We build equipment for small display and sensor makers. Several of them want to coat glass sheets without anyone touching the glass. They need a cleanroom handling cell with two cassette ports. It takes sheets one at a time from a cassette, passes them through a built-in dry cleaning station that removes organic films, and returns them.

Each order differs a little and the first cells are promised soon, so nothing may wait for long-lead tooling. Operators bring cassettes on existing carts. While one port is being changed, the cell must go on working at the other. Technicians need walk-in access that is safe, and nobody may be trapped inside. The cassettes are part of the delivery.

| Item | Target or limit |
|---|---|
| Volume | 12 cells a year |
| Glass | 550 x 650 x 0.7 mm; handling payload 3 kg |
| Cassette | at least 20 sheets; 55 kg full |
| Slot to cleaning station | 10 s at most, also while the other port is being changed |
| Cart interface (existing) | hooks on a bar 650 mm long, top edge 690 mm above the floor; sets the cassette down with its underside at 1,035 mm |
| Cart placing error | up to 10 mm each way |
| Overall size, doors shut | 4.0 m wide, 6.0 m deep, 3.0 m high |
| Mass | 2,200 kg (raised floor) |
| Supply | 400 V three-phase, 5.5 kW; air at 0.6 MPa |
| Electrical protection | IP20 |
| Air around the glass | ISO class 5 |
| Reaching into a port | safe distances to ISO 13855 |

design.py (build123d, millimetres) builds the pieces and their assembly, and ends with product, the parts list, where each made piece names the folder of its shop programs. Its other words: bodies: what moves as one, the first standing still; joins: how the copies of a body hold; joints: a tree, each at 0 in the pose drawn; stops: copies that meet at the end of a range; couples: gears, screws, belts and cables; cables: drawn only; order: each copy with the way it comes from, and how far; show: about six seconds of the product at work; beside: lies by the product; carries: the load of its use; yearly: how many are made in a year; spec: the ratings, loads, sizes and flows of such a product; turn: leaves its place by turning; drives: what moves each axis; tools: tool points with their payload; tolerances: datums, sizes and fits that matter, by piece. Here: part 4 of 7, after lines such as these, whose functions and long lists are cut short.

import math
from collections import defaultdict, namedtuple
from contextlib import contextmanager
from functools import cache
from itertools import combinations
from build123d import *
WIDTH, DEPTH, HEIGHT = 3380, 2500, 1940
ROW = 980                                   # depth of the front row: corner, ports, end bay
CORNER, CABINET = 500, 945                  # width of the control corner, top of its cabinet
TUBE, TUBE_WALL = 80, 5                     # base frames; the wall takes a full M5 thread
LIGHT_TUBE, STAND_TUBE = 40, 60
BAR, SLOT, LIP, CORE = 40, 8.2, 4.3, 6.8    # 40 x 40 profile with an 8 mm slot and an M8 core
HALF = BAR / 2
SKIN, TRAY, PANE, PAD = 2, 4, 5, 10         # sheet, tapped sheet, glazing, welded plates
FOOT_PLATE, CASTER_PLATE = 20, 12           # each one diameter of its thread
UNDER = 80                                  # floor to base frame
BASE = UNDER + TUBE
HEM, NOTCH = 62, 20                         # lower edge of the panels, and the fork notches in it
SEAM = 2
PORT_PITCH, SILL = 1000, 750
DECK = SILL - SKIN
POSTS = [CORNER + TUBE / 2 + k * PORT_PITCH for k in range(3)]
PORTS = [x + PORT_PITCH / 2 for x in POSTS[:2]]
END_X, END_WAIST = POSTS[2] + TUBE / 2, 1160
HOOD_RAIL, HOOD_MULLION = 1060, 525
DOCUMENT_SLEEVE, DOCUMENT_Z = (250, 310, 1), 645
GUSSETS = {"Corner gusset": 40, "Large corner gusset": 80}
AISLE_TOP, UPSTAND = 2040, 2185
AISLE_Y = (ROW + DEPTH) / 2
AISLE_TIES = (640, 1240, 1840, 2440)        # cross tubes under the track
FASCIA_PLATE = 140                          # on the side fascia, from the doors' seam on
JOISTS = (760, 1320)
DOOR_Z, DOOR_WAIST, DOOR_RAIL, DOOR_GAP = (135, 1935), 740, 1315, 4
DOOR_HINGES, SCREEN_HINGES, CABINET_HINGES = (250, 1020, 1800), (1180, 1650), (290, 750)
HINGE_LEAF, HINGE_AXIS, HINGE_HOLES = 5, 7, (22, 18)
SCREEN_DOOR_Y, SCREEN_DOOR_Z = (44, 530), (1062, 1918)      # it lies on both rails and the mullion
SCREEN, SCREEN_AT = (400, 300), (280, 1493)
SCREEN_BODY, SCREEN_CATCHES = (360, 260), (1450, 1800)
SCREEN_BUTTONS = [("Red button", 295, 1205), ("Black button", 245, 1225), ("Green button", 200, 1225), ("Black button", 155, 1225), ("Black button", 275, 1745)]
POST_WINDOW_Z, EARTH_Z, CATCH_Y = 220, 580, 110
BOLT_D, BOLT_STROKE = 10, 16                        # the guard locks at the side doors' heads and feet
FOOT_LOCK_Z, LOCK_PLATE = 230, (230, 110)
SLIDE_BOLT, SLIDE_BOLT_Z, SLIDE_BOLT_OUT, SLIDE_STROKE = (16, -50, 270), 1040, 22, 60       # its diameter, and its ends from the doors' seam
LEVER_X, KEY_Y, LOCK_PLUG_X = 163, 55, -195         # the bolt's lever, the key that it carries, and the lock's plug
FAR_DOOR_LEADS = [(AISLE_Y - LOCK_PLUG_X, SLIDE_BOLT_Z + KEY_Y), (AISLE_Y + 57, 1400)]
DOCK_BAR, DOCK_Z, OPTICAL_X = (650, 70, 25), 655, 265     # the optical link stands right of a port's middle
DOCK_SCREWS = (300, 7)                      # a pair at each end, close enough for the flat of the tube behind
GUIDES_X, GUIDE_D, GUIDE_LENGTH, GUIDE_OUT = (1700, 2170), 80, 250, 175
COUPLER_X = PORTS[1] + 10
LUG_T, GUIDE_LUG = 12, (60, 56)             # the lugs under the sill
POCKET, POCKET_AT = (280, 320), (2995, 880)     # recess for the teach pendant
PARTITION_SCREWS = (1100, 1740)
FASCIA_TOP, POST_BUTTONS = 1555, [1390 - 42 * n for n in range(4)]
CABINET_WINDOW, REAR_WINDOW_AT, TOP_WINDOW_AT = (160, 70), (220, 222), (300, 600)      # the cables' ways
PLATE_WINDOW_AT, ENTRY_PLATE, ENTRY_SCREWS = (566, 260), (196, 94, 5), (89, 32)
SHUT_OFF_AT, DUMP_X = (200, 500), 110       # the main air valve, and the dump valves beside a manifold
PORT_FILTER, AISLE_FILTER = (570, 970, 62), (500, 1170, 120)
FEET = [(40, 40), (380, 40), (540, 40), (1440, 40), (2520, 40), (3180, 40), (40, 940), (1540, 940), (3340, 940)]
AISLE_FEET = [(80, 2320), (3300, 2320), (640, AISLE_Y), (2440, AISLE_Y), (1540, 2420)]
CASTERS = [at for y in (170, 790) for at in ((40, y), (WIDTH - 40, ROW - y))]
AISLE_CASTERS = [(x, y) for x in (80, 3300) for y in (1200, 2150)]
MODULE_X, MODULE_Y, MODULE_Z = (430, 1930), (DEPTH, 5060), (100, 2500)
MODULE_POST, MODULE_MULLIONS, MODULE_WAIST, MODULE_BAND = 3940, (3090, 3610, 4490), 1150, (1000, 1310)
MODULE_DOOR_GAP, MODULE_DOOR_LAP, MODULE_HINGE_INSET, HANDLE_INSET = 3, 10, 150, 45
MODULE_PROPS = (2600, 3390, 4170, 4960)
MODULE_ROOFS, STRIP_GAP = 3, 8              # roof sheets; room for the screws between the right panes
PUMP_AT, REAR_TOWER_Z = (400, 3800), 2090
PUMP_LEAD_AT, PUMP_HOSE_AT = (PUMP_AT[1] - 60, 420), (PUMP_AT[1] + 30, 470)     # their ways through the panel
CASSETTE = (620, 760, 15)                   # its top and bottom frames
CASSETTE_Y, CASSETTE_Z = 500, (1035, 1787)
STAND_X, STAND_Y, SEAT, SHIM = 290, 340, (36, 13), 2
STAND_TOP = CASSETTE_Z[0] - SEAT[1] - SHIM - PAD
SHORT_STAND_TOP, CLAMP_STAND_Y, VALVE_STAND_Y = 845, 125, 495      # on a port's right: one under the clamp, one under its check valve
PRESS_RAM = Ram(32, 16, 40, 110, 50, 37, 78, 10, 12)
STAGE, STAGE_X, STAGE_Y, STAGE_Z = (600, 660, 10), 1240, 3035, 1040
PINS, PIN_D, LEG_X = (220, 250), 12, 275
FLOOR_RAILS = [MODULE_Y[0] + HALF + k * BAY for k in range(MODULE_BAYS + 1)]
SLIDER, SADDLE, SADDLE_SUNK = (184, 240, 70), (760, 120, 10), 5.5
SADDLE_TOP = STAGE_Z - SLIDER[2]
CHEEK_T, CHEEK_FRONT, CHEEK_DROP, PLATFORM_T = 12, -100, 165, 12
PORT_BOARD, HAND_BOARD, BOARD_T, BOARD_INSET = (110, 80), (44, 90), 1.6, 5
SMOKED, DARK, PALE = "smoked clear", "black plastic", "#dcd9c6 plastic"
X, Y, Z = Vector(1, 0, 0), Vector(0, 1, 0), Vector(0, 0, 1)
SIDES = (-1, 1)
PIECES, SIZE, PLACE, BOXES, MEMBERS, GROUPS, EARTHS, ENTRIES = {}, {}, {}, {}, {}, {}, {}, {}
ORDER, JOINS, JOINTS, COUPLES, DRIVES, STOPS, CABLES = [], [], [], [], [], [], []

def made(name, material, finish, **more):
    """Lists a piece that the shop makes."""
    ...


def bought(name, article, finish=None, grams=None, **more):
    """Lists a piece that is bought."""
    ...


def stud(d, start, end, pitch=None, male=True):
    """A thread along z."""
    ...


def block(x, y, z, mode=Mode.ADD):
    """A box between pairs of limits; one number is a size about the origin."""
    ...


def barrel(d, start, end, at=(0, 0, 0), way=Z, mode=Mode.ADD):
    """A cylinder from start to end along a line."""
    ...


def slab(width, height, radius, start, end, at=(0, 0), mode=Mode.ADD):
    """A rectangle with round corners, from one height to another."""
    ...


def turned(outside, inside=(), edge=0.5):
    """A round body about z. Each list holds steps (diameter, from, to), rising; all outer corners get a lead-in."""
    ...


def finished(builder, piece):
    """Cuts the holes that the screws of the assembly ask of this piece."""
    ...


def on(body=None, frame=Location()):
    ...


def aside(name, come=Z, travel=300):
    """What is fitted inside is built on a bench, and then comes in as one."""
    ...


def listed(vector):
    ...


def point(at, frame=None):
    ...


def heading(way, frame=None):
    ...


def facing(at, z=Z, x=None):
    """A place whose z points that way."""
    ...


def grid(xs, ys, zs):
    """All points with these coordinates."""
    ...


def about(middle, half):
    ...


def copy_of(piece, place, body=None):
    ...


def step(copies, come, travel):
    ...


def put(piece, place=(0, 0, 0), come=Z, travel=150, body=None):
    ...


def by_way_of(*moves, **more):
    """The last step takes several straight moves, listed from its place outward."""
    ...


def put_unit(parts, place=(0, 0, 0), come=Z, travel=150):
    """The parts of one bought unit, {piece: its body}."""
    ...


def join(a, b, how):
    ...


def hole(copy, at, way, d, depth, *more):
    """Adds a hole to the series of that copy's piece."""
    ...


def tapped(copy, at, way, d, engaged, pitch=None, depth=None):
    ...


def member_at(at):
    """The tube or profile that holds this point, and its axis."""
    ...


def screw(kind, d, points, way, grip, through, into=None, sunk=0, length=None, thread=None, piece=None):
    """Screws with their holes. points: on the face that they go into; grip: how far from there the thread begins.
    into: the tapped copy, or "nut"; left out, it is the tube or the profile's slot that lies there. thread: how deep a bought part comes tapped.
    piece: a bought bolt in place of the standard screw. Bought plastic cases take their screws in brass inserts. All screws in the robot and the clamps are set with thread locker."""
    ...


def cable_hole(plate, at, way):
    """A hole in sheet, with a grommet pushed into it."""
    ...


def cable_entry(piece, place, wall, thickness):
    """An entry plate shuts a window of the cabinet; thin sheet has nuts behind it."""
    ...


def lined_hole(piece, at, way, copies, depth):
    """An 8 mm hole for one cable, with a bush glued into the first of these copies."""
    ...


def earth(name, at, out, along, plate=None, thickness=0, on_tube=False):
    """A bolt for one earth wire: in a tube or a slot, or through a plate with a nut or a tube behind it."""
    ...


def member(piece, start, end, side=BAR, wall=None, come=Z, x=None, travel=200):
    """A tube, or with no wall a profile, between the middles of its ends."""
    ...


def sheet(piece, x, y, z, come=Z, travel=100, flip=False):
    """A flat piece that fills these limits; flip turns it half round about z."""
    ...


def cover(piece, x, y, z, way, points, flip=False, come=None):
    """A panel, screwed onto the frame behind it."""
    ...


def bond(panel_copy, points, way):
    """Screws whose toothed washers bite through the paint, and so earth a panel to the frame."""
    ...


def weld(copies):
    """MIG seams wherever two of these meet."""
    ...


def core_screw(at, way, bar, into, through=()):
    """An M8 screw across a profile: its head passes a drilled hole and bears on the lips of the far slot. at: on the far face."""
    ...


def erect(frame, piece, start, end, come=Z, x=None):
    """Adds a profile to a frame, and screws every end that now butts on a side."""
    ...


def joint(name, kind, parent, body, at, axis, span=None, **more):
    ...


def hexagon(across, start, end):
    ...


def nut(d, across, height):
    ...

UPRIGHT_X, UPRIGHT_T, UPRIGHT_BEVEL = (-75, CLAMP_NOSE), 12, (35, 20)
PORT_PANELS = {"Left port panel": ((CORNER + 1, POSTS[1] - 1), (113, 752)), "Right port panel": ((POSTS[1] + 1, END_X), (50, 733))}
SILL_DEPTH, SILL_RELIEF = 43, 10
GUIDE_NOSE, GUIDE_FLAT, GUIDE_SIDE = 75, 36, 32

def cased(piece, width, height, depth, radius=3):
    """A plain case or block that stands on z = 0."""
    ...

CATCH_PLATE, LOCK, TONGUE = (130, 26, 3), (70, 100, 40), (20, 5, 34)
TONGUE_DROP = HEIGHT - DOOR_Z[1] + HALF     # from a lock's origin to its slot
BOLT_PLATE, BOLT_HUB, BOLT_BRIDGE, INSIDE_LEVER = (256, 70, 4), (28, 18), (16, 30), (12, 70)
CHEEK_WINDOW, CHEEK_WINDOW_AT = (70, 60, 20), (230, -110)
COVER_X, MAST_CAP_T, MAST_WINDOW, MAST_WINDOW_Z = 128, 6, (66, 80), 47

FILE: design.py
@bought("Servo drive", "servo drive 230 V, up to 750 W, 13 A peak, with built-in 40 W braking resistor, brake output, dynamic brake, safe stop 1 and safe speed", "#2f3338 plastic", 1500)
def make_servo_drive():
    with BuildPart() as part:
        block(70, 196, (0, 4))
        block((-35, 15), 168, (4, 165))
        with Locations([(0, 0, 14 + 16 * k) for k in range(9)]):
            block((15, 35), 168, 3)                                         # cooling fins
        for y in (-50, 0, 50):
            block((-24, 0), about(y, 16), (165, 178))                       # sockets
        return finished(part, "Servo drive")


@bought("Line filter", "three-phase line filter 400 V 16 A", "zinc steel", 1200)
def make_line_filter():
    with BuildPart() as part:
        block(60, 196, (0, 4))
        slab(60, 160, 4, 4, 80)
        return finished(part, "Line filter")


@bought("Cabinet fan", "fan 120 x 38 with guard, 24 V 5 W", DARK, 260)
def make_cabinet_fan():
    with BuildPart() as part:
        slab(120, 120, 6, 0, 38)
        barrel(112, 0, 38, mode=Mode.SUBTRACT)
        barrel(48, 0, 36)
        with PolarLocations(0, 4):
            block((20, 58), 5, (0, 4))
        return finished(part, "Cabinet fan")


def grommet(d, wall=SKIN):
    """For a hole of d in a wall whose face is z = 0."""
    with BuildPart() as part:
        turned([(d + 1.4, -wall - 2, -wall), (d, -wall, 0), (d + 5, 0, 2)], [(d - 4, -wall - 2, 2)])
    return part.part


@bought("Grommet 30", "open grommet for a 30 mm hole", "black rubber", 3, material="rubber EPDM")
def make_grommet_30():
    return grommet(30)


@bought("Post grommet", "open grommet for a 20 mm hole in a 5 mm wall", "black rubber", 2, material="rubber EPDM")
def make_post_grommet():
    return grommet(20, TUBE_WALL)


def edging(width, height, radius, wall):
    """Grommet strip round a window."""
    with BuildPart() as part:
        for lip, start, end, mode in ((2.5, 0, 2, Mode.ADD), (0, -wall, 0, Mode.ADD), (0.7, -wall - 2, -wall, Mode.ADD), (-2, -wall - 2, 2, Mode.SUBTRACT)):
            slab(width + 2 * lip, height + 2 * lip, radius + lip, start, end, mode=mode)
    return part.part


@bought("Mast grommet", "grommet strip for 2 mm sheet, 285 long", "black rubber", 6, material="rubber EPDM")
def make_mast_grommet():
    return edging(*MAST_WINDOW[::-1], 5, SKIN)


@bought("Cheek grommet", "grommet strip for 12 mm plate, 225 long", "black rubber", 10, material="rubber EPDM")
def make_cheek_grommet():
    return edging(*CHEEK_WINDOW, CHEEK_T)


ENTRY = "membrane cable entry plate for a 160 x 70 window, IP54, up to 50 leads of 3 to 14 mm, with strain relief"


def entry_plate(piece):
    """Each lead is pushed through a membrane of its own, which grips it."""
    return cased(piece, *ENTRY_PLATE, 6)


@bought("Top entry plate", ENTRY, "#7d8790 plastic", 110)
def make_top_entry_plate():
    return entry_plate("Top entry plate")


@bought("Rear entry plate", ENTRY, "#7d8790 plastic", 110)
def make_rear_entry_plate():
    return entry_plate("Rear entry plate")


@bought("Side entry plate", ENTRY, "#7d8790 plastic", 110)
def make_side_entry_plate():
    return entry_plate("Side entry plate")


def bush(hole_d, length):
    """A plastic liner that is glued into a drilled hole; z = 0 is the mouth."""
    with BuildPart() as part:
        turned([(hole_d - 0.1, -length, 0)], [(hole_d - 2, -length, 0)], 0)
    return part.part


@bought("Post bush", "nylon cable bush 11 x 9 x 8", "white plastic", 0.3)
def make_post_bush():
    return bush(11, 8)


@bought("Short bush", "nylon cable bush 8 x 6 x 2, with a collar", "white plastic", 0.2)
def make_short_bush():
    """It goes in from behind the sheet; the collar lies on z = 0."""
    with BuildPart() as part:
        turned([(7.9, -SKIN, 0), (12, 0, 1)], [(6, -SKIN, 1)], 0)
    return part.part


@bought("Dock bush", "nylon cable bush 8 x 6, cut to 69", "white plastic", 1.7)
def make_dock_bush():
    return bush(8, DOCK_BAR[2] + LIGHT_TUBE + 2 * SKIN)


EARTH_STUD = 10


@bought("Earth bolt", "earthing bolt M5 with a toothed collar and a clamp nut", "zinc steel", 5, material="steel", threads=[stud(5, 0, -EARTH_STUD)])
def make_earth_bolt():
    """The collar's teeth bite through paint and anodising; the nut clamps the wire's ring lug."""
    with BuildPart() as part:
        turned([(5, -EARTH_STUD, 0), (11, 0, 1), (5, 1, 5.2)], edge=0)
        hexagon(8, 5.2, 8)
    return part.part


CONTACT_WASHER = 1


@bought("Contact washer", "toothed contact washer M5, captive on its screw", "zinc steel", 0.5, material="steel")
def make_contact_washer():
    with BuildPart() as part:
        turned([(10, 0, CONTACT_WASHER)], [(5.1, 0, CONTACT_WASHER)], 0)
    return part.part


@bought("Mains gland", "cable gland M25", DARK, 25, threads=[stud(25, 0, -10, 1.5)])
def make_mains_gland():
    """For the supply and for the pump, whose lead is cut from the same 14 mm rubber cable."""
    with BuildPart() as part:
        turned([(25, -10, 0), (28, 0, 28)], [(14.2, -10, 28)], 1)
        hexagon(30, 0, 5)
        barrel(14.2, 0, 5, mode=Mode.SUBTRACT)
    return part.part


@bought("Gland nut", "lock nut M25 x 1.5", DARK, 5, threads=[stud(25, 0, 6, 1.5, False)])
def make_gland_nut():
    return nut(25, 32, 6)


CONTROLLER = (480, 400, 210)


@bought("Motion controller", "five-axis motion controller in a case, 24 V 60 W", "white paint", 11000)
def make_motion_controller():
    width, depth, height = CONTROLLER
    with BuildPart() as part:
        block(width + 50, depth, (0, 3))
        slab(width, depth, 6, 3, height)
        with GridLocations(14, 0, 10, 1):
            block(5, (-depth / 2, 3 - depth / 2), (40, 120), Mode.SUBTRACT)
        return finished(part, "Motion controller")


def board_holes(size):
    return [(x, y) for x in about(0, size[0] / 2 - BOARD_INSET) for y in about(0, size[1] / 2 - BOARD_INSET)]


def board(size):
    with BuildPart() as part:
        slab(*size, 2, 0, BOARD_T)
        with Locations(board_holes(size)):
            barrel(3.2, 0, BOARD_T, mode=Mode.SUBTRACT)
    return part.part


@made("Port board", "FR4", "green plastic")
def make_port_board():
    return board(PORT_BOARD)


@made("Hand board", "FR4", "green plastic")
def make_hand_board():
    return board(HAND_BOARD)


BOARD_LIFT, STANDOFF_THREAD = 5, 4


@bought("Board spacer", "hexagon standoff M3 x 5, male and female", "zinc steel", 1, material="steel", threads=[stud(3, 0, -BOARD_LIFT)])
def make_board_spacer():
    with BuildPart() as part:
        hexagon(5, 0, BOARD_LIFT)
        barrel(3, -BOARD_LIFT, 0)
        barrel(3, BOARD_LIFT - STANDOFF_THREAD, BOARD_LIFT, mode=Mode.SUBTRACT)
    return part.part


# ---------------------------------------------------------------- assembly: base frames
PART = {}       # copies that later steps fasten to


def tube(piece, start, end, side=TUBE, **more):
    return member(piece, start, end, side, TUBE_WALL, **more)


def foot_plates(feet, casters):
    """Tapped plates under the tubes, which are drilled to clear the stems."""
    plates = []
    for piece, d, points in (("Foot plate", FOOT_PLATE, feet), ("Caster plate", CASTER_PLATE, casters)):
        for x, y in points:
            plates.append(sheet(piece, about(x, 28), about(y, 28), (UNDER - d, UNDER), -Z))
            tapped(plates[-1], (x, y, UNDER - d), Z, d, d)
            hole(member_at(Vector(x, y, UNDER + 1))[0], (x, y, UNDER), Z, d + 2, TUBE_WALL + 1)
    return plates


def clamp_corner(port):
    """A cassette's front right corner; x points out along the diagonal."""
    return Pos(port + CASSETTE[0] / 2, CASSETTE_Y - CASSETTE[1] / 2) * Rot(0, 0, -45)


def stand_cap(x, y, z, flip=False):
    return sheet("Stand cap", about(x, 36), about(y, 36), (z, z + PAD), flip=flip)


def weld_stands(port):
    """Three tall stands and the clamp's upright carry a cassette. Gives the tubes and caps whose seams are still to weld."""
    steel, right = [], port + STAND_X
    for side, end in ((-1, -1), (-1, 1), (1, 1)):
        x, y = port + side * STAND_X, CASSETTE_Y + end * STAND_Y
        steel.append(tube("Stand", (x, y, DECK), (x, y, STAND_TOP), STAND_TUBE))
        steel.append(stand_cap(x, y, STAND_TOP, side > 0) if side == end else sheet("Datum cap", (x - 54, x + 36), (y - 36, y + 74), (STAND_TOP, STAND_TOP + PAD)))
        PART["cap", port, side, end] = steel[-1]
    stands = [tube("Short stand", (right, y, DECK), (right, y, SHORT_STAND_TOP), STAND_TUBE) for y in (CLAMP_STAND_Y, VALVE_STAND_Y)]
    PART["valve cap", port] = stand_cap(right, VALVE_STAND_Y, SHORT_STAND_TOP)
    with on(frame=clamp_corner(port)):
        foot = put("Clamp cap", (0, 0, SHORT_STAND_TOP))
        PART["upright", port] = upright = put("Clamp upright", facing((0, PRESS_RAM.height / 2 + UPRIGHT_T, SHORT_STAND_TOP + PAD), -Y))
    PART["cap", port, 1, -1] = head = stand_cap(right, CASSETTE_Y - STAND_Y, STAND_TOP)
    for pair in ((foot, stands[0]), (upright, foot), (head, upright)):
        join(*pair, "weld")
    return [*steel, *stands, PART["valve cap", port]]

def weld_front_base():
    z, front, rear, mid = UNDER + TUBE / 2, TUBE / 2, ROW - TUBE / 2, DECK - TUBE / 2
    steel = [tube("Front sill", (0, front, z), (WIDTH, front, z))]
    for piece, x in (("End cross tube", TUBE / 2), *(("Cross tube", x) for x in POSTS)):
        steel.append(tube(piece, (x, TUBE, z), (x, ROW - TUBE, z)))
    steel.append(tube("End cross tube", (WIDTH - TUBE / 2, ROW - TUBE, z), (WIDTH - TUBE / 2, TUBE, z), x=-X))
    steel.append(tube("Rear sill", (0, rear, z), (WIDTH, rear, z)))
    steel += foot_plates(FEET, CASTERS)
    steel += [sheet("Guide lug", (x + GUIDE_SIDE, x + GUIDE_SIDE + LUG_T), about(front, GUIDE_LUG[0] / 2), (UNDER - GUIDE_LUG[1], UNDER), -Z) for x in (*GUIDES_X, COUPLER_X)]
    top = HEIGHT - BAR - PAD
    for x in POSTS:
        steel += [tube("Port post", (x, front, BASE), (x, front, top)), tube("Rear port post", (x, rear, BASE), (x, rear, top))]
        steel.append(tube("Cross tube", (x, TUBE, mid), (x, ROW - TUBE, mid)))
    for port in PORTS:
        left, right = about(port, (PORT_PITCH - TUBE) / 2)
        steel.append(tube("Dock rail", (left, HALF, DECK - TUBE - HALF), (right, HALF, DECK - TUBE - HALF), LIGHT_TUBE, come=-Y))
        steel += [tube("Deck rail", (left, front, mid), (right, front, mid)), tube("Deck rail", (right, rear, mid), (left, rear, mid), x=-Y)]
        steel += [tube("Cross tube", (x, TUBE, mid), (x, ROW - TUBE, mid)) for x in about(port, STAND_X)]
        steel += weld_stands(port)
    for x in POSTS:
        for y in (front, rear):
            steel.append(sheet("Post cap", about(x, TUBE / 2), about(y, TUBE / 2), (top, top + PAD), flip=y == rear))
            PART["post cap", x, y == rear] = steel[-1]
    ring = CABINET - SKIN - HALF
    for piece, x, y in (("Cabinet left post", HALF, HALF), ("Cabinet right post", CORNER - HALF, HALF), ("Cabinet left post", HALF, ROW - HALF), ("Cabinet jamb", HALF, ROW - BAR - HALF)):
        steel.append(tube(piece, (x, y, BASE), (x, y, ring - HALF), LIGHT_TUBE))
    steel.append(tube("Cabinet right post", (CORNER - HALF, ROW - HALF, ring - HALF), (CORNER - HALF, ROW - HALF, BASE), LIGHT_TUBE))
    steel += [tube("Cabinet end rail", (x, y, ring), (CORNER - x, y, ring), LIGHT_TUBE, x=way) for x, y, way in ((0, HALF, Y), (CORNER, ROW - HALF, -Y))]
    steel += [tube("Cabinet side rail", (x, BAR, ring), (x, ROW - BAR, ring), LIGHT_TUBE) for x in (HALF, CORNER - HALF)]      # each pair is drilled through one template
    weld(steel)


def weld_aisle_base():
    z, front, rear = UNDER + TUBE / 2, ROW + TUBE, DEPTH - BAR - TUBE
    with aside("aisle base", Y):
        steel = [tube("Aisle sill", (BAR, front - TUBE / 2, z), (WIDTH - BAR, front - TUBE / 2, z))]
        steel.append(tube("Aisle end tube", (BAR + TUBE / 2, front, z), (BAR + TUBE / 2, rear, z)))
        steel.append(tube("Aisle end tube", (WIDTH - BAR - TUBE / 2, front, z), (WIDTH - BAR - TUBE / 2, rear, z)))
        steel += [tube("Track tube", (x, front, z), (x, rear, z)) for x in AISLE_TIES]
        steel.append(tube("Aisle sill", (BAR, rear + TUBE / 2, z), (WIDTH - BAR, rear + TUBE / 2, z), x=-Z))
        steel.append(sheet("Lock plate", (BAR + LOCK[2], BAR + LOCK[2] + PAD), about(AISLE_Y, LOCK_PLATE[0] / 2), (BASE, BASE + LOCK_PLATE[1])))
        join(steel[-1], "Aisle end tube-1", "weld")
        weld(steel + foot_plates(AISLE_FEET, AISLE_CASTERS))
    for x in (POSTS[0] + 200, POSTS[2] - 200):
        tie = sheet("Frame tie", about(x, 50), about(ROW, 65), (BASE, BASE + PAD))
        screw("Cap", 8, grid(about(x, 30), about(ROW, TUBE / 2), BASE + PAD), -Z, PAD, [tie])


def fit_feet():
    step([copy_of("Foot nut", (x, y, UNDER - FOOT_PLATE - 10)) for x, y in FEET + AISLE_FEET], -Z, 30)
    step([copy_of("Foot", (x, y, 0)) for x, y in FEET + AISLE_FEET], -Z, 100)
    for x, y in CASTERS + AISLE_CASTERS:
        put("Caster", Pos(x, y, UNDER - CASTER_PLATE) * Rot(0, 0, 90), -Z, 60)     # clear of the floor once levelled


# ---------------------------------------------------------------- assembly: profile frames
def corner_posts(frame, piece, xs, zs):
    """Four like posts of a front bay, each turned so that its holes face its rails."""
    for x, y, way in ((xs[0], HALF, X), (xs[1], HALF, Y), (xs[1], ROW - HALF, -X), (xs[0], ROW - HALF, -Y)):
        erect(frame, piece, (x, y, zs[0]), (x, y, zs[1]), x=way)


def gussets(piece, z, up, corners=((BAR, HALF, X), (CORNER - BAR, HALF, -X)), come=-Y):
    """One in each corner between a rail and its posts: those of the hood's front, unless others are given."""
    reach = 0.6 * GUSSETS[piece]
    for x, y, along in corners:
        corner = Vector(x, y, z)
        bracket = put(piece, facing(corner, up, along), come, 60)
        for leg, out in ((along, up), (up, along)):
            screw("Button", 5, [corner + leg * reach + out * 5], -out, 5, [bracket])
            by_way_of(out * GUSSETS[piece], come * 60)


def erect_hood():
    with aside("cabinet top", Z, 100):
        top = sheet("Cabinet top", (0, CORNER), (0, ROW), (CABINET - SKIN, CABINET))
        cable_entry("Top entry plate", facing((*TOP_WINDOW_AT, CABINET), Z, Y), top, SKIN)
        earth("cabinet top", (200, 800, CABINET - SKIN), -Z, X, top, SKIN)
    left, right, low, high, frame = HALF, CORNER - HALF, CABINET + HALF, HEIGHT - HALF, []
    across = lambda piece, y, z, come=Z: erect(frame, piece, (BAR, y, z), (CORNER - BAR, y, z), come)
    along = lambda piece, x, z, come=Z, side=X: erect(frame, piece, (x, BAR, z), (x, ROW - BAR, z), come, side)
    with aside("hood frame"):
        corner_posts(frame, "Hood post", (left, right), (CABINET, HEIGHT))
        for z in (low, HOOD_RAIL):
            across("Hood short rail", HALF, z)
            gussets("Corner gusset", z + HALF, Z)
        along("Hood mullion rail", left, HOOD_RAIL)
        erect(frame, "Hood mullion", (left, HOOD_MULLION, HOOD_RAIL + HALF), (left, HOOD_MULLION, HEIGHT - BAR))
        along("Hood mullion rail", left, high, side=-X)
        along("Hood side rail", right, high)
        for y in (HALF, ROW - HALF):
            across("Hood short rail", y, high)
        gussets("Large corner gusset", high - HALF, -Z)
        rear_sill = across("Hood short rail", ROW - HALF, low, -Z)
        along("Hood side rail", left, low, -Z)
        sill = along("Hood mullion rail", right, low, -Z, -X)
    by_way_of(Z * 20, -X * 600)
    for y in (200, ROW - 200):
        core_screw((right, y, CABINET), -Z, sill, "Cabinet side rail-2", [top])
    core_screw((CORNER / 2, ROW - HALF, CABINET), -Z, rear_sill, "Cabinet end rail-2", [top])
    cover("Hood strip pane", (BAR, BAR + PANE), (BAR + SEAM, ROW - BAR - SEAM), (CABINET + SEAM, HOOD_RAIL + HALF - SEAM), -X, grid(BAR + PANE, (120, ROW - 120), (low, HOOD_RAIL)))
    earth("hood", (CORNER - BAR, ROW - HALF, 1200), -X, -Z)


def erect_end_bay():
    left, right, frame = END_X + HALF, WIDTH - HALF, []
    with aside("end bay frame", X, 900):
        corner_posts(frame, "End bay post", (left, right), (BASE, HEIGHT))
        for z in (BASE + HALF, END_WAIST + HALF, HEIGHT - HALF):
            for y in (HALF, ROW - HALF):
                erect(frame, "End bay rail", (left + HALF, y, z), (right - HALF, y, z), x=-Y if z == END_WAIST + HALF else Y)
            for x in (left, right):
                erect(frame, "Hood side rail", (x, BAR, z), (x, ROW - BAR, z))
    for k, (y, sill) in enumerate(((HALF, "Front sill-1"), (ROW - HALF, "Rear sill-1"))):
        for x in (left + 140, right - 140):
            core_screw((x, y, BASE), -Z, f"End bay rail-{k + 1}", sill)
    earth("end bay", (END_X + BAR, ROW - HALF, 400), X, -Z)


def erect_headers():
    for rear, y in enumerate((HALF, ROW - HALF)):
        header = member("Header", (CORNER, y, HEIGHT - HALF), (END_X, y, HEIGHT - HALF))
        for x in POSTS:
            core_screw((x, y, HEIGHT - BAR), -Z, header, PART["post cap", x, bool(rear)])


def erect_partition(k, x):
    """A glazed frame on each side of a port, from deck to roof: who loads one port cannot reach into the other, where the robot works on."""
    front, rear, frame = TUBE + HALF, ROW - TUBE - HALF, []
    rails, face = (DECK + HALF, HEIGHT - HALF), x + HALF + PANE
    with aside(f"partition {k + 1}", Z, HEIGHT - DECK):
        posts = [erect(frame, "Partition post", (x, y, DECK), (x, y, HEIGHT), x=side) for y, side in ((front, X), (rear, -X))]
        for z in rails:
            erect(frame, "Partition rail", (x, front + HALF, z), (x, rear - HALF, z))
        gussets("Corner gusset", HEIGHT - BAR, -Z, ((x, front + HALF, Y), (x, rear - HALF, -Y)), -X)
        cover("Partition pane", (x + HALF, face), (TUBE + SEAM, ROW - TUBE - SEAM), (SILL, HEIGHT - SEAM), -X, grid(face, (front, rear), (850, 1345, 1840)) + grid(face, about(ROW / 2, 150), rails))
    for bar, y, way in zip(posts, (TUBE, ROW - TUBE), (-Y, Y)):
        for at in grid(x, y, PARTITION_SCREWS):
            core_screw(at, way, bar, member_at(at + way)[0])
            by_way_of(-way * 70, -X * 30, Z * (HEIGHT + 100 - at.Z))


def erect_aisle():
    front, rear, foot, top, frame = ROW + HALF, DEPTH - HALF, UNDER + HALF, AISLE_TOP - HALF, []
    for k, (hand, x, out) in enumerate((("Left", HALF, -X), ("Right", WIDTH - HALF, X))):
        with aside(f"{hand.lower()} aisle wall", out):
            erect(frame, f"{hand} front post", (x, front, UNDER), (x, front, UPSTAND), out)
            erect(frame, f"{hand} rear post", (x, rear, UNDER), (x, rear, AISLE_TOP), out)
            ends = [(x, front + HALF), (x, rear - HALF)][::1 - 2 * k]
            sill = erect(frame, "Aisle sill rail", (*ends[0], foot), (*ends[1], foot), out, out)
            for z in (HEIGHT + HALF, top, DOOR_WAIST)[:2 + k]:
                erect(frame, "Aisle side rail", (*ends[0], z), (*ends[1], z), out)
        for y in about(AISLE_Y, 300):
            core_screw(Vector(x, y, foot) - out * HALF, -out, sill, f"Aisle end tube-{k + 1}")
    span = lambda piece, y, z, come=Z, side=Y: erect(frame, piece, (BAR, y, z), (WIDTH - BAR, y, z), come, side)
    span("Aisle rear rail", rear, foot, Y, -Y)
    for x in (MODULE_X[0] + HALF, MODULE_X[1] - HALF):
        erect(frame, "Aisle mullion", (x, rear, foot + HALF), (x, rear, top - HALF))
    span("Aisle rear rail", rear, top)
    span("Aisle front rail", front, top)
    strut_z = top - HALF - SIZE["Hood short rail"][2], top - HALF       # a strut on the middle port post carries that rail
    strut = erect(frame, "Hood short rail", *grid(POSTS[1], front, strut_z), Y)
    at = Vector(POSTS[1], ROW, sum(strut_z) / 2)
    core_screw(at, -Y, strut, member_at(at - Y)[0])
    for x in (*JOISTS, *(WIDTH - x for x in JOISTS)):
        erect(frame, "Aisle side rail", (x, front + HALF, top), (x, rear - HALF, top))
    erect(frame, "Upstand post", (WIDTH / 2 + 60, front, AISLE_TOP), (WIDTH / 2 + 60, front, UPSTAND - BAR))
    span("Aisle front rail", front, UPSTAND - HALF, side=-Y)
    earth("aisle frame", (BAR, front, 420), X, -Z)


def roof_edges():
    """Where the module's roof sheets begin and end; a cross rail lies under each seam."""
    start = MODULE_Y[0] + 2 * SEAM
    return [start + k * (MODULE_Y[1] - start) / MODULE_ROOFS for k in range(MODULE_ROOFS + 1)]


def erect_module():
    (left, right), (front, rear), (foot, top) = ((a + HALF, b - HALF) for a, b in (MODULE_X, MODULE_Y, MODULE_Z))
    middle, frame = (front + rear) / 2, []
    upright = lambda piece, x, y, low, high, come=-X: erect(frame, piece, (x, y, low), (x, y, high), come)
    along = lambda piece, x, start, end, z, come=-X, side=X: erect(frame, piece, (x, start + HALF, z), (x, end - HALF, z), come, side)
    across = lambda piece, y, z, come=Z: erect(frame, piece, (left + HALF, y, z), (right - HALF, y, z), come)
    with aside("rear module", Y):
        upright("Module front left post", left, front, *MODULE_Z)
        along("Module left foot rail", left, front, rear, foot)
        along("Module left top rail", left, front, rear, top)
        upright("Module rear left post", left, rear, *MODULE_Z)
        upright("Module middle post", left, MODULE_POST, foot + HALF, top - HALF)
        upright("Hood mullion", left, MODULE_MULLIONS[2], foot + HALF, MODULE_BAND[0] - BAR)
        upright("Module upper mullion", left, MODULE_MULLIONS[2], MODULE_BAND[1] + BAR, top - HALF)
        along("Module mullion rail", left, MODULE_POST, rear, MODULE_BAND[0] - HALF, side=-X)
        along("Module mullion rail", left, MODULE_POST, rear, MODULE_BAND[1] + HALF)
        for z, side in ((MODULE_BAND[0] + HALF, X), (MODULE_BAND[1] - HALF, -X)):
            along("Module mullion rail", left, MODULE_POST, rear, z, side=side)
        along("Module waist rail", left, front, MODULE_POST, MODULE_WAIST)
        for y in MODULE_MULLIONS[:2]:
            upright("Module long mullion", left, y, MODULE_WAIST + HALF, top - HALF)
        inside = left + HALF + PANE
        cover("Module upper pane", (left + HALF, inside), (front + HALF + PANE, MODULE_POST - SEAM), (MODULE_WAIST - HALF, MODULE_Z[1]), -X,
              grid(inside, (MODULE_Y[0] + 120, MODULE_POST - 120), (MODULE_WAIST, top)) + grid(inside, MODULE_MULLIONS[:2], (1600, 2050)))
        for y, z in ((front, foot), (rear, foot), (front, AISLE_TOP + BAR), (rear, MODULE_BAND[1]), *((y, top) for y in (front, *roof_edges()[1:-1], rear))):
            erect(frame, "Module cross rail", (left + HALF, y, z), (right - HALF, y, z), X)
        for y in FLOOR_RAILS[1:-1]:
            across("Stage rail", y, foot, X)
            for x in about(STAGE_X, LEG_X):
                erect(frame, "Hood mullion", (x, y, foot + HALF), (x, y, SADDLE_TOP - SADDLE[2]))
        upright("Module right post", right, front, *MODULE_Z, X)
        erect(frame, "Module right rail", (right, rear - HALF, foot), (right, front + HALF, foot), X)
        along("Module right rail", right, front, rear, top, X)
        erect(frame, "Module right post", (right, rear, MODULE_Z[0]), (right, rear, MODULE_Z[1]), X, Y)
        upright("Module middle post", right, middle, foot + HALF, top - HALF, X)
        for start, end, z in ((front, middle, MODULE_WAIST + 2 * BAR), (middle, rear, MODULE_WAIST + BAR)):     # staggered, for their screws
            along("Module right waist rail", right, start, end, z, X)
        build_cleaner()
        earth("rear module", (left + HALF, front, 420), X, -Z)
        props = [(at, Y) for at in grid((left, right), MODULE_PROPS, MODULE_Z[0])] + [(at, X) for at in grid(STAGE_X, FLOOR_RAILS[1:-1], MODULE_Z[0])]
        for at, slot in props:
            screw("Button", 5, [at + slot * reach - Z * 5 for reach in (-33, 33)], Z, 5, [put("Module prop", facing(at, -Z, slot.cross(Z)), -Z)])
    for x, way in ((left + HALF, -X), (right - HALF, X)):
        face = x - way.X * SKIN
        cover("Module tie", (x, face), about(DEPTH, 36), (700, 820), way, grid(face, about(DEPTH, HALF), (720, 800)))


# ---------------------------------------------------------------- assembly: skin
def inner_skin():
    """What closes the front row toward the aisle."""
    top, rear = HEIGHT - HALF, ROW + SKIN
    cover("Hood rear pane", (BAR + SEAM, CORNER), (ROW, ROW + PANE), (CABINET, HEIGHT), -Y, grid((130, CORNER - 90), ROW + PANE, (CABINET + HALF, top)))
    with aside("cabinet rear", Y, 100):
        back = sheet("Cabinet rear panel", (BAR + SEAM, CORNER), (ROW, rear), (BASE + SEAM, CABINET - SEAM), Y)
        cable_entry("Rear entry plate", facing((REAR_WINDOW_AT[0], rear, REAR_WINDOW_AT[1]), Y), back, SKIN)
        earth("cabinet rear", (330, ROW, 600), -Y, -Z, back, SKIN)
    screw("Button", 5, grid(CORNER - HALF, rear, (428, 693)) + grid((CORNER / 2, CORNER - HALF), rear, CABINET - SKIN - HALF), -Y, SKIN, [back])
    cover("End bay rear panel", (END_X, WIDTH - BAR - SEAM), (ROW, rear), (BASE + SEAM, HEIGHT), -Y, grid((END_X + 90, WIDTH - 110), rear, (BASE + HALF, END_WAIST + HALF, top)))
    earth("aisle base", (400, ROW + TUBE / 2, BASE), Z, -X)


def roofs():
    z, top = (HEIGHT, HEIGHT + SKIN), HEIGHT + SKIN
    PART["hood roof"] = cover("Hood roof", (0, CORNER - SEAM), (0, ROW), z, -Z, grid((HALF, CORNER - HALF), (300, ROW - 100), top))
    cover("End bay roof", (END_X + SEAM, WIDTH), (0, ROW), z, -Z, grid((END_X + HALF, WIDTH - HALF), (100, ROW - 100), top))
    PART["port roof"] = roof = cover("Port roof", (CORNER, END_X), (0, ROW), z, -Z, grid(END_X - 120, (HALF, ROW - HALF), top))
    for port in PORTS:
        unit = put("Port filter unit", (port - 165, PORT_FILTER[1] / 2, top))
        screw("Button", 5, grid(about(port - 165, PORT_FILTER[0] / 2 + 13), (HALF, ROW - HALF), top + 3), -Z, 3 + SKIN, [unit, roof])


def aisle_skin():
    y, top = (ROW + BAR + DEPTH) / 2, AISLE_TOP + SKIN
    for flip, mirror_x in enumerate((lambda x: x, lambda x: WIDTH - x)):
        half = [mirror_x(0), mirror_x(WIDTH / 2 - 1)]
        roof = cover("Aisle roof", half, (ROW + BAR, DEPTH), (AISLE_TOP, top), -Z, grid(mirror_x(HALF), about(y, 600), top), flip=flip)
        unit = put("Aisle filter unit", (mirror_x(sum(JOISTS) / 2), y, top))
        screw("Button", 5, grid([mirror_x(x) for x in JOISTS], about(y, 540), top + 3), -Z, 3 + SKIN, [unit, roof])
        along = [mirror_x(x) for x in (100, 850, 1600)]
        cover("Front fascia", half, (ROW - SKIN, ROW), (HEIGHT + 2 * SKIN, AISLE_TOP), Y, grid([mirror_x(x) for x in (100, 1500)], ROW - SKIN, AISLE_TOP - HALF), flip, Z)
        cover("Upstand pane", half, (ROW - PANE, ROW), (AISLE_TOP + SEAM, UPSTAND), Y, grid(along, ROW - PANE, UPSTAND - HALF), flip=flip)
        face = mirror_x(-SKIN)
        fascia = cover("Side fascia", (face, mirror_x(0)), (ROW, DEPTH), (HEIGHT + SEAM, AISLE_TOP), X * (1 - 2 * flip), grid(face, about(AISLE_Y, 640), (HEIGHT + HALF, AISLE_TOP - HALF)), flip=flip)
        middle, outer, out = AISLE_Y + SIDES[flip] * FASCIA_PLATE / 2, mirror_x(-2 * SKIN), X * SIDES[flip]
        plate = sheet("Fascia plate", (face, outer), about(middle, FASCIA_PLATE / 2), (HEIGHT + SEAM, AISLE_TOP), out, 60, flip)
        screw("Button", 5, grid(outer, about(middle, FASCIA_PLATE / 2 - 12), (HEIGHT + HALF, AISLE_TOP - HALF)), -out, 2 * SKIN, [plate, fascia])
    posts = about(AISLE_Y, (DEPTH - ROW) / 2 - HALF)
    cover("Aisle side panel", (WIDTH, WIDTH + SKIN), (ROW, DEPTH), (UNDER, DOOR_WAIST), -X, grid(WIDTH + SKIN, posts, (180, 660)))
    cover("Aisle side pane", (WIDTH, WIDTH + PANE), (ROW, DEPTH), (DOOR_WAIST + SEAM, HEIGHT), -X, grid(WIDTH + PANE, posts, (820, 1340, 1860)))
    rails, face = (UNDER + HALF, AISLE_TOP - HALF), DEPTH + SKIN
    PART["left rear panel"] = cover("Aisle left rear panel", (0, MODULE_X[0] - SEAM), (DEPTH, face), (UNDER, AISLE_TOP), -Y, grid((100, 360), face, rails))
    at = Vector(SHUT_OFF_AT[0], face, SHUT_OFF_AT[1])
    valve = put("Shut-off valve", facing(at, Y, -X), Y)
    screw("Button", 5, grid(about(at.X, 33), face + 3, at.Z), -Y, 3 + SKIN, [valve, PART["left rear panel"]], "nut")
    cable_hole(PART["left rear panel"], at + Z * 100, -Y)
    cover("Aisle right rear panel", (MODULE_X[1] + 2 * PANE, WIDTH), (DEPTH, face), (UNDER, AISLE_TOP), -Y, grid((2000, 2700, 3280), face, rails))


def bow_handle(pane, y, z):
    """On a pane of the module's left side."""
    face = MODULE_X[0] - PANE
    handle = put("Bow handle", facing((face, y, z), -X), -X)
    screw("Button", 5, grid(face - 5, y, about(z, 85)), X, 5 + PANE, [handle, pane], "nut")


def module_skin():
    (left, right), (front, rear), (foot, top) = MODULE_X, MODULE_Y, MODULE_Z
    rails = (foot + HALF, top - HALF)
    with aside("module's lower panel", -X, 60):
        lower = sheet("Module lower panel", (left - SKIN, left), (front + 2 * SEAM, MODULE_POST - 40), (foot, MODULE_WAIST + HALF), -X)
        hole(lower, (left - SKIN, *PUMP_LEAD_AT), X, 25.5, SKIN)
        put("Mains gland", facing((left - SKIN, *PUMP_LEAD_AT), -X), -X, 40)
        put("Gland nut", facing((left, *PUMP_LEAD_AT), X), X, 40)
        cable_hole(lower, (left - SKIN, *PUMP_HOSE_AT), X)
        earth("module panel", (left, PUMP_LEAD_AT[0], 250), X, -Y, lower, SKIN)
    screw("Button", 5, grid(left - SKIN, (front + 120, MODULE_POST - 120), (foot + HALF, MODULE_WAIST)), X, SKIN, [lower])
    cover("Module front panel", MODULE_X, (front - SKIN, front), (AISLE_TOP + 2 * SKIN, top), Y, grid((left + 120, right - 120), front - SKIN, (AISLE_TOP + BAR + 60, top - HALF))[1::2] + grid((left + HALF, right - HALF), front - SKIN, AISLE_TOP + 200))
    for x in (left + HALF, right - HALF):
        join(put("Corner cap", facing((x, front, top - HALF), -Y), -Y, 20), member_at(Vector(x, front + 1, top - HALF))[0], "snap")
    middle, heights, face = (front + rear) / 2, [foot + 200 + 500 * k for k in range(5)], right + PANE
    for flip, way in enumerate((1, -1)):
        start = middle - way * (rear - front) / 2
        span = (start + way * 2 * SEAM, middle - way * STRIP_GAP / 2)
        cover("Module right pane", (right, face), span, MODULE_Z, -X, grid(face, start + way * HALF, heights) + grid(face, (start + way * 440, start + way * 860), rails), flip=flip)
    strip = sheet("Seam strip", (face, face + SKIN), about(middle, HALF), MODULE_Z, X, 60)
    screw("Button", 5, grid(face + SKIN, middle, heights), -X, SKIN + PANE, [strip])
    for start, end in zip(roof_edges(), roof_edges()[1:]):
        cover("Module roof", MODULE_X, (start + SEAM / 2, end - SEAM / 2), (top, top + SKIN), -Z, grid((left + HALF, right - HALF), (start + 100, end - 100), top + SKIN))
    waist = (foot + top) / 2
    for low, high in ((foot, waist - 1), (waist + 1, top)):
        cover("Module end panel", MODULE_X, (rear, rear + SKIN), (low, high), -Y, grid((left + HALF, right - HALF), rear + SKIN, (low + 100, high - 100)))
    with aside("band cover", -X, 60):
        span = (MODULE_POST + HALF + MODULE_DOOR_GAP, rear - BAR - MODULE_DOOR_GAP)
        band = sheet("Module band cover", (left - PANE, left), span, (MODULE_BAND[0] + SEAM, MODULE_BAND[1] - SEAM), -X)
        for y in (span[0] + HANDLE_INSET, span[1] - HANDLE_INSET):
            bow_handle(band, y, sum(MODULE_BAND) / 2)
    screw("Button", 5, grid(left - PANE, (span[0] + 120, span[1] - 120), (MODULE_BAND[0] + HALF, MODULE_BAND[1] - HALF)), X, PANE, [band])
    bracket = put("Tower bracket", facing((left + 70, rear + SKIN, REAR_TOWER_Z), Z, Y), Y)
    screw("Button", 5, grid(left + HALF, rear + 2 * SKIN, about(REAR_TOWER_Z - 50, 20)), -Y, 2 * SKIN, [bracket, "Module end panel-2"])
    lined_hole("Short bush", (left + HALF, rear + 42, REAR_TOWER_Z - SKIN), Z, [bracket], SKIN)
    signal_tower(Pos(left + HALF, rear + 42, REAR_TOWER_Z), [], "nut", [bracket])
    cable_hole("Module end panel-2", (547, rear + SKIN, REAR_TOWER_Z - 100), -Y)
    put("Vacuum pump", (*PUMP_AT, 0), -X)


def signal_tower(place, through, into=None, more=()):
    with on(frame=place * Rot(0, 0, 90 * bool(into))):
        parts = put_unit(dict.fromkeys(("Tower pole", "Green tier", "Amber tier", "Red tier")))
    screw("Button", 5, [point((0, y, 5), place * Rot(0, 0, 90 * bool(into))) for y in (-33, 33)], -Z, 5 + SKIN, [parts[0], *through, *more], into)


def panel_button(piece, plate, at, way, thickness):
    hole(plate, at, way, 16.2, thickness)
    put(piece, facing(at, -way), -way, 40)
    put("Button nut", facing(at + way * thickness, way), way, 40)


def front_skin():
    face, ring, low, top = -SKIN, CABINET - SKIN - HALF, UNDER + 25, HEIGHT - HALF
    side = cover("Cabinet side panel", (face, 0), (0, ROW - SEAM), (HEM, CABINET), X, grid(face, (HALF, ROW - HALF), (370, 635, 880)) + grid(face, (110, ROW - 110), (low, ring)))
    bond(side, grid(face, about(ROW / 2, 160), (low, ring)), X)
    front = cover("Cabinet front panel", (face, CORNER - 1), (face, 0), (HEM, CABINET), Y, grid((HALF, CORNER - HALF), face, (low, 370, 635, ring)))
    bond(front, grid(CORNER / 2, face, (low, ring)), Y)
    join(put("Document sleeve", facing((CORNER / 2, face, DOCUMENT_Z), -Y), -Y, 20), front, "glue")
    for k, (port, (piece, ((left, _), _))) in enumerate(zip(PORTS, PORT_PANELS.items())):
        with aside(piece.lower(), -Y, 60):
            front = put(piece, facing((left, 0, 0), Y, Z), -Y)
            lined_hole("Short bush", (port + OPTICAL_X, 0, 185), -Y, [front], SKIN)
        screw("Button", 5, grid([x + SIDES[k] * 21 for x in POSTS[k:k + 2]], face, (285, 505, 720)) + grid(about(port, 200), face, low) + grid((port, *about(port, 330)), face, 720), Y, SKIN, [front])
        bar = put("Docking bar", facing((port - 10, face, DOCK_Z), -Y), -Y)
        screw("Cap", 5, grid(about(port - 10, DOCK_SCREWS[0]), face - DOCK_BAR[2], about(DECK - TUBE - HALF, DOCK_SCREWS[1])), Y, DOCK_BAR[2] + SKIN, [bar, front], sunk=6)
        at = Vector(port + 45, face - DOCK_BAR[2], DOCK_Z - 7)
        lined_hole("Dock bush", at, Y, [bar, front, member_at(Vector(port, 1, DOCK_Z))[0]], DOCK_BAR[2] + SKIN + LIGHT_TUBE)
        sensor = put("Cart sensor", facing(at, -Y), -Y)
        screw("Button", 4, grid(about(at.X, 22), at.Y - 8, at.Z), Y, 8, [sensor], bar)
        link = put("Optical link", facing((port + OPTICAL_X, face, 165), -Y), -Y)
        screw("Button", 5, grid(about(port + OPTICAL_X, 32), face - 5, 140), Y, 5 + SKIN, [link, front])
        lamp = put("Port lamp", facing((port, 0, top), -Y), -Y)
        screw("Button", 5, grid(about(port, 40), -5, top), Y, 5, [lamp])
    for k, x in enumerate(POSTS):
        hole(post := member_at(Vector(x, 1, POST_WINDOW_Z))[0], (x, TUBE, POST_WINDOW_Z), -Y, 20, TUBE_WALL + 1)
        join(put("Post grommet", facing((x, TUBE, POST_WINDOW_Z), Y), Y, 20), post, "snap")
        with aside(f"post fascia {k + 1}", -Y, 60):     # wired on the bench; nuts and terminals pass wide holes in the post
            fascia = sheet("Post fascia", about(x, TUBE / 2 - 4), (face, 0), (SILL - SILL_RELIEF + SEAM, FASCIA_TOP), -Y)
            for n, z in enumerate(POST_BUTTONS):
                hole(post, (x, 0, z), Y, 25, TUBE_WALL + 1)
                panel_button(("Green button", "Red button")[n % 2], fascia, Vector(x, face, z), Y, SKIN)
        screw("Button", 5, grid(x, face, (SILL + 30, 1040, FASCIA_TOP - 30)), Y, SKIN, [fascia])
    for x in POSTS[:2]:
        tab = cover("Roof tab", (x - 66, x - 24) if x > CORNER + TUBE else (x - 36, x + 6), (-PANE, 0), (HEIGHT - BAR, HEIGHT + 75), Y, grid(x - 45 if x > CORNER + TUBE else x - 15, -PANE, top))
        hole(tab, (BOXES[tab][0].X + 21, -PANE, HEIGHT + 50), Y, 16, PANE)
    with aside("end bay front", -Y):
        end = sheet("End bay panel", (END_X + SEAM, WIDTH + SKIN), (face, 0), (HEM, END_WAIST), -Y)
        pocket = put("Pendant pocket", facing((POCKET_AT[0], 0, POCKET_AT[1] + POCKET[1] / 2 + 10), Y, X), Y)
        screw("Button", 5, grid(about(POCKET_AT[0], POCKET[0] / 2 + 20), face, about(POCKET_AT[1], 140)), Y, 2 * SKIN, [end, pocket], "nut")
    screw("Button", 5, grid((END_X + HALF, WIDTH - HALF), face, (low, 505, 1100)), Y, SKIN, [end])
    cover("End bay side panel", (WIDTH, WIDTH + SKIN), (0, ROW - SEAM), (HEM, END_WAIST), -X, grid(WIDTH + SKIN, (HALF, ROW - HALF), (260, 680, 1100)) + grid(WIDTH + SKIN, (110, *about(ROW / 2, 160), ROW - 110), low))
    cover("End bay pane", (END_X + SEAM, WIDTH), (-PANE, 0), (END_WAIST + SEAM, HEIGHT), Y, grid((END_X + HALF, WIDTH - HALF), -PANE, (1250, 1850)))
    cover("End bay side pane", (WIDTH, WIDTH + PANE), (0, ROW - SEAM), (END_WAIST + SEAM, HEIGHT), -X, grid(WIDTH + PANE, (HALF, ROW - HALF), (1250, 1850)))
    cover("Hood front pane", (0, CORNER - SEAM), (-PANE, 0), (CABINET + SEAM, HEIGHT), Y, grid((HALF, CORNER - HALF), -PANE, (1250, 1550)) + grid(CORNER / 2, -PANE, (CABINET + HALF, top)))
    lined_hole("Dock bush", (HALF, 145, HEIGHT + SKIN), -Z, [PART["hood roof"], member_at(Vector(HALF, 145, top))[0]], BAR + SKIN)
    signal_tower(Pos(HALF, 145, HEIGHT + SKIN), [PART["hood roof"]])


def fit_floor_guides():
    """They go on when the cell is levelled, and come off before it is let down on its casters: they slide in along the floor, and all screws lie level."""
    heads = lambda x: grid(x + GUIDE_SIDE + LUG_T, about(TUBE / 2, 17), UNDER - GUIDE_FLAT)
    coupler = put("Dock coupler", (COUPLER_X, 0, UNDER), -Y)
    screw("Cap", 8, heads(COUPLER_X), -X, LUG_T, ["Guide lug-3"], coupler)
    for k, x in enumerate(GUIDES_X):
        guide = put("Floor guide", facing((x, GUIDE_LENGTH - GUIDE_OUT, UNDER - GUIDE_FLAT), -Y, Z), -Y)
        screw("Cap", 8, heads(x), -X, LUG_T, [f"Guide lug-{k + 1}"], guide, length=40)


# ---------------------------------------------------------------- assembly: doors
def hang(door, leaf, face, axis_at, heights, across, outward, backing=None, jamb=None):
    """Hinges on a door's edge. across: from the hinge over the door; jamb: the sheet that takes the fixed leaf, with nuts, if no profile does."""
    reach, rise = HINGE_HOLES
    for z in heights:
        at = Vector(*axis_at, z)
        place = facing(at, across.cross(outward), across)
        flap, fixed = copy_of("Hinge flap", place, door), copy_of("Hinge leaf", place, "frame")
        step([fixed, flap], outward, 80)
        seat = HINGE_AXIS - HINGE_LEAF
        with on("frame"):
            heads = [at - across * reach - outward * seat + Z * side * rise for side in SIDES]
            if jamb:
                screw("Button", 5, heads, -outward, HINGE_LEAF + PANE + TRAY, [fixed, jamb], "nut")
            else:
                screw("Button", 5, heads, -outward, HINGE_LEAF + PANE, [fixed])
        with on(door):
            screw("Button", 5, [at + across * reach - outward * seat + Z * side * rise for side in SIDES], -outward, HINGE_LEAF + face, [flap, leaf(z)], backing)


def stop_button(at, plate, grip):
    lined_hole("Short bush", at + Vector(grip, 16, 0), -X, [plate], grip)
    shroud, _ = put_unit({"Stop shroud": None, "Stop mushroom": None}, facing(at, -X), -X)
    screw("Button", 4, [at + Vector(grip, 16, side * 18) for side in SIDES], -X, grip, [plate], shroud, length=10)


def guard_lock(bolt, place, come):
    """A lock whose bolt is a body of this name; gives its case, and the bolt's copy with the way that it is drawn."""
    catch, pin = put_unit({"Guard catch": None, "Guard bolt": bolt}, place, come)
    with on(frame=place):
        joint(bolt, "slide", "frame", bolt, (0, 0, LOCK[2] / 2), Y, (0, BOLT_STROKE))
        drive(bolt, (catch, pin), 8, 15, 100)
        return catch, {pin: listed(heading(Y * BOLT_STROKE))}

def fit_slide_bolt():
    """Across the seam of the side doors; the lock is pushed over the bolt's tip and key."""
    thickness, stile = BOLT_PLATE[2], DOOR_GAP / 2 + HALF
    place, face = facing((-PANE, AISLE_Y, SLIDE_BOLT_Z), -X, -Y), -PANE - thickness
    with on("near door"):
        guide, bolt = put_unit({"Bolt guide": None, "Door handle": "slide bolt"}, place, -X)
        for x, into in ((stile, None), (BOLT_PLATE[0] - 16, "nut")):
            screw("Button", 5, grid(face, AISLE_Y - x, about(SLIDE_BOLT_Z, 26)), X, thickness + PANE, [guide, "Near door pane-1"], into)
    with on("far door"):
        lock = put("Door lock", place, Y, SLIDE_STROKE)
        screw("Button", 5, grid(face, AISLE_Y + stile, (SLIDE_BOLT_Z - 26, SLIDE_BOLT_Z + 120)), X, thickness + PANE, [lock, "Far door pane-1"])
    joint("slide bolt", "slide", "near door", "slide bolt", (-PANE - SLIDE_BOLT_OUT, AISLE_Y - LEVER_X, SLIDE_BOLT_Z), -Y, (0, SLIDE_STROKE), holds_by=[guide, bolt])
    STOPS.extend({"joint": "slide bolt", "at": at, "between": [bolt, guide]} for at in (0, SLIDE_STROKE))


def side_doors():
    """Each leaf is locked to the frame at both ends of its free stile, so that a pull cannot twist it open."""
    for k, (door, across) in enumerate((("near door", Y), ("far door", -Y))):
        free = AISLE_Y - across.Y * DOOR_GAP / 2
        hinged = AISLE_Y - across.Y * ((DEPTH - ROW) / 2 - BAR - DOOR_GAP)
        stiles, axis, frame = (hinged + across.Y * HALF, free - across.Y * HALF), (-PANE - HINGE_AXIS, hinged - across.Y * DOOR_GAP / 2), []
        middle, locks = free - across.Y * CATCH_Y, (f"{door} bolt", f"{door} foot bolt")
        catch, top_drawn = guard_lock(locks[0], facing((BAR, middle, HEIGHT), X), X)
        screw("Button", 5, grid(BAR + LOCK[2], about(middle, 22), HEIGHT + HALF), -X, LOCK[2], [catch], sunk=LOCK[2] - 10)
        y = stiles[1] - across.Y * TONGUE_DROP
        _, foot_drawn = guard_lock(locks[1], facing((BAR, y, FOOT_LOCK_Z), X, X.cross(across)), -X)
        screw("Cap", 5, grid(BAR, y - across.Y * HALF, about(FOOT_LOCK_Z, 22)), X, LOCK[2], [], "Lock plate-1")
        with on(door):
            with aside(door + " frame", -X):
                for y, side in zip(stiles, (across, -across)):
                    erect(frame, "Door stile", (HALF, y, DOOR_Z[0]), (HALF, y, DOOR_Z[1]), -X, side)
                for z in (DOOR_Z[0] + HALF, DOOR_RAIL, DOOR_Z[1] - HALF):
                    erect(frame, "Door rail", (HALF, min(stiles) + HALF, z), (HALF, max(stiles) - HALF, z), -X)
                plate = put("Lock tongue", facing((BAR, middle, DOOR_Z[1] - HALF), X), X)
                screw("Button", 5, grid(BAR + CATCH_PLATE[2], about(middle, 50), DOOR_Z[1] - HALF), -X, CATCH_PLATE[2], [plate])
                tongue = put("Lock tongue", facing((BAR, stiles[1], FOOT_LOCK_Z), X, Z), X)
                screw("Button", 5, grid(BAR + CATCH_PLATE[2], stiles[1], about(FOOT_LOCK_Z, 50)), -X, CATCH_PLATE[2], [tongue])
                earth(door, (BAR, stiles[0], 620), X, -Z)
            by_way_of(-X * 300, aside=top_drawn | foot_drawn)
            lower = cover("Door panel", (-PANE, 0), (hinged, free), (DOOR_Z[0], DOOR_WAIST), X, grid(-PANE, stiles, 690) + grid(-PANE, stiles[1], 220), flip=k)
            pane = cover(door.capitalize() + " pane", (-PANE, 0), (hinged, free), (DOOR_WAIST + SEAM, DOOR_Z[1]), X, grid(-PANE, stiles, 800) + grid(-PANE, stiles[1], 1850))
            if k:
                z = SLIDE_BOLT_Z + KEY_Y - 10
                lamp = put("Door lamp", facing((-PANE, free + 35, 1360), -X), -X)
                screw("Button", 5, grid(-PANE - 12, stiles[1], (1380, 1408)), X, 12 + PANE, [lamp, pane], sunk=7)
                hole(pane, (-PANE, free + 55, z), X, 10, PANE)
                release = put("Escape release", facing((BAR, free + 37, z), X), X)
                screw("Button", 5, grid(BAR + 6, stiles[1], about(z, 42)), -X, 6, [release])
                for y, z in FAR_DOOR_LEADS:
                    hole(pane, (-PANE, y, z), X, 8, PANE)
        hang(door, lambda z: lower if z < DOOR_WAIST else pane, PANE, axis, DOOR_HINGES, across, -X)
        joint(door, "hinge", "frame", door, (*axis, 0), across.cross(-X), (0, DOOR_OPENS[door]), after=dict.fromkeys(locks, BOLT_STROKE) | {"slide bolt": SLIDE_STROKE})
        STOPS.append({"joint": door, "at": 0, "between": [plate, catch]})
    fit_slide_bolt()
    plate = cover("Stop plate", (-SKIN, 0), (DEPTH - BAR + 6, DEPTH + 50), about(1210, 65), X, grid(-SKIN, DEPTH - HALF, about(1210, 50)))
    stop_button(Vector(-SKIN, DEPTH + 8, 1210), plate, SKIN)
    cable_hole(PART["left rear panel"], (146, DEPTH + SKIN, 1150), -Y)


def module_doors():
    """Four panes on hinges at their rear edges; each lies on two rails, and a magnet with a safety switch on the post at its free edge holds it."""
    left, posts = MODULE_X[0], (MODULE_POST, MODULE_MULLIONS[2], MODULE_Y[1] - HALF)
    openings = {"lower": (MODULE_Z[0] + BAR, MODULE_BAND[0] - BAR), "upper": (MODULE_BAND[1] + BAR, MODULE_Z[1] - BAR)}
    for tier_name, (low, high) in openings.items():
        for place, post, hinge_post in zip(("front", "rear"), posts, posts[1:]):
            door, z, free = f"{tier_name} {place} door", (low + high) / 2, post + HALF + MODULE_DOOR_GAP
            axis = (left - PANE - HINGE_AXIS, hinge_post - HINGE_HOLES[0])
            switch = put("Door catch", facing((left + HALF, post + HALF, z), Y), -X)
            screw("Button", 5, grid(left + HALF, post + HALF + 15, about(z, 22)), -Y, 15, [switch], sunk=5)
            with on(door), aside(door, -X):
                pane = sheet(f"Module {tier_name} door", (left - PANE, left), (free, axis[1] - SEAM), (low - MODULE_DOOR_LAP, high + MODULE_DOOR_LAP), -X)
                bow_handle(pane, free + HANDLE_INSET, z)
                plate = put("Catch plate", facing((left, free + CATCH_PLATE[1] / 2, z), X, Z), X)
                screw("Button", 5, grid(left - PANE, free + CATCH_PLATE[1] / 2, about(z, 50)), X, PANE + CATCH_PLATE[2], [pane, plate], "nut")
            hang(door, lambda z: pane, PANE, axis, (low + MODULE_HINGE_INSET, high - MODULE_HINGE_INSET), -Y, -X, "nut")
            joint(door, "hinge", "frame", door, (*axis, 0), -Z, (0, DOOR_OPENS[door]))
            STOPS.append({"joint": door, "at": 0, "between": [plate, switch]})
            PART["switch", tier_name, place] = Vector(left + HALF + 17, post + HALF + 8, z)


def screen_door():
    axis = (-PANE - HINGE_AXIS, HALF + HINGE_HOLES[0])
    with on("screen door"), aside("screen door", -X):
        PART["screen door"] = pane = sheet("Screen door", (-PANE, 0), SCREEN_DOOR_Y, SCREEN_DOOR_Z, -X)
        case, _ = put_unit({"Screen case": None, "Screen glass": None}, facing((-PANE, *SCREEN_AT), -X), -X)
        screw("Button", 4, grid(0, about(SCREEN_AT[0], 190), about(SCREEN_AT[1], 140)), -X, PANE, [pane], case, length=10)
        stop_button(Vector(-PANE, 355, 1250), pane, PANE)
        for piece, y, z in SCREEN_BUTTONS:
            panel_button(piece, pane, Vector(-PANE, y, z), X, PANE)
        for z in SCREEN_CATCHES:
            plate = put("Catch plate", facing((0, HOOD_MULLION - 34, z), X, Z), X)
            screw("Button", 5, grid(-PANE, HOOD_MULLION - 34, about(z, 50)), X, PANE + CATCH_PLATE[2], [pane, plate], "nut")
        for z in (1220, 1695):
            knob = put("Door knob", facing((-PANE, 492, z), -X), -X)
            screw("Button", 5, [(0, 492, z)], -X, PANE, [pane], knob)
    hang("screen door", lambda z: pane, PANE, axis, SCREEN_HINGES, Y, -X, "nut")
    joint("screen door", "hinge", "frame", "screen door", (*axis, 0), Z, (0, DOOR_OPENS["screen door"]))
    STOPS.append({"joint": "screen door", "at": 0, "between": [pane, "Hood mullion-1"]})
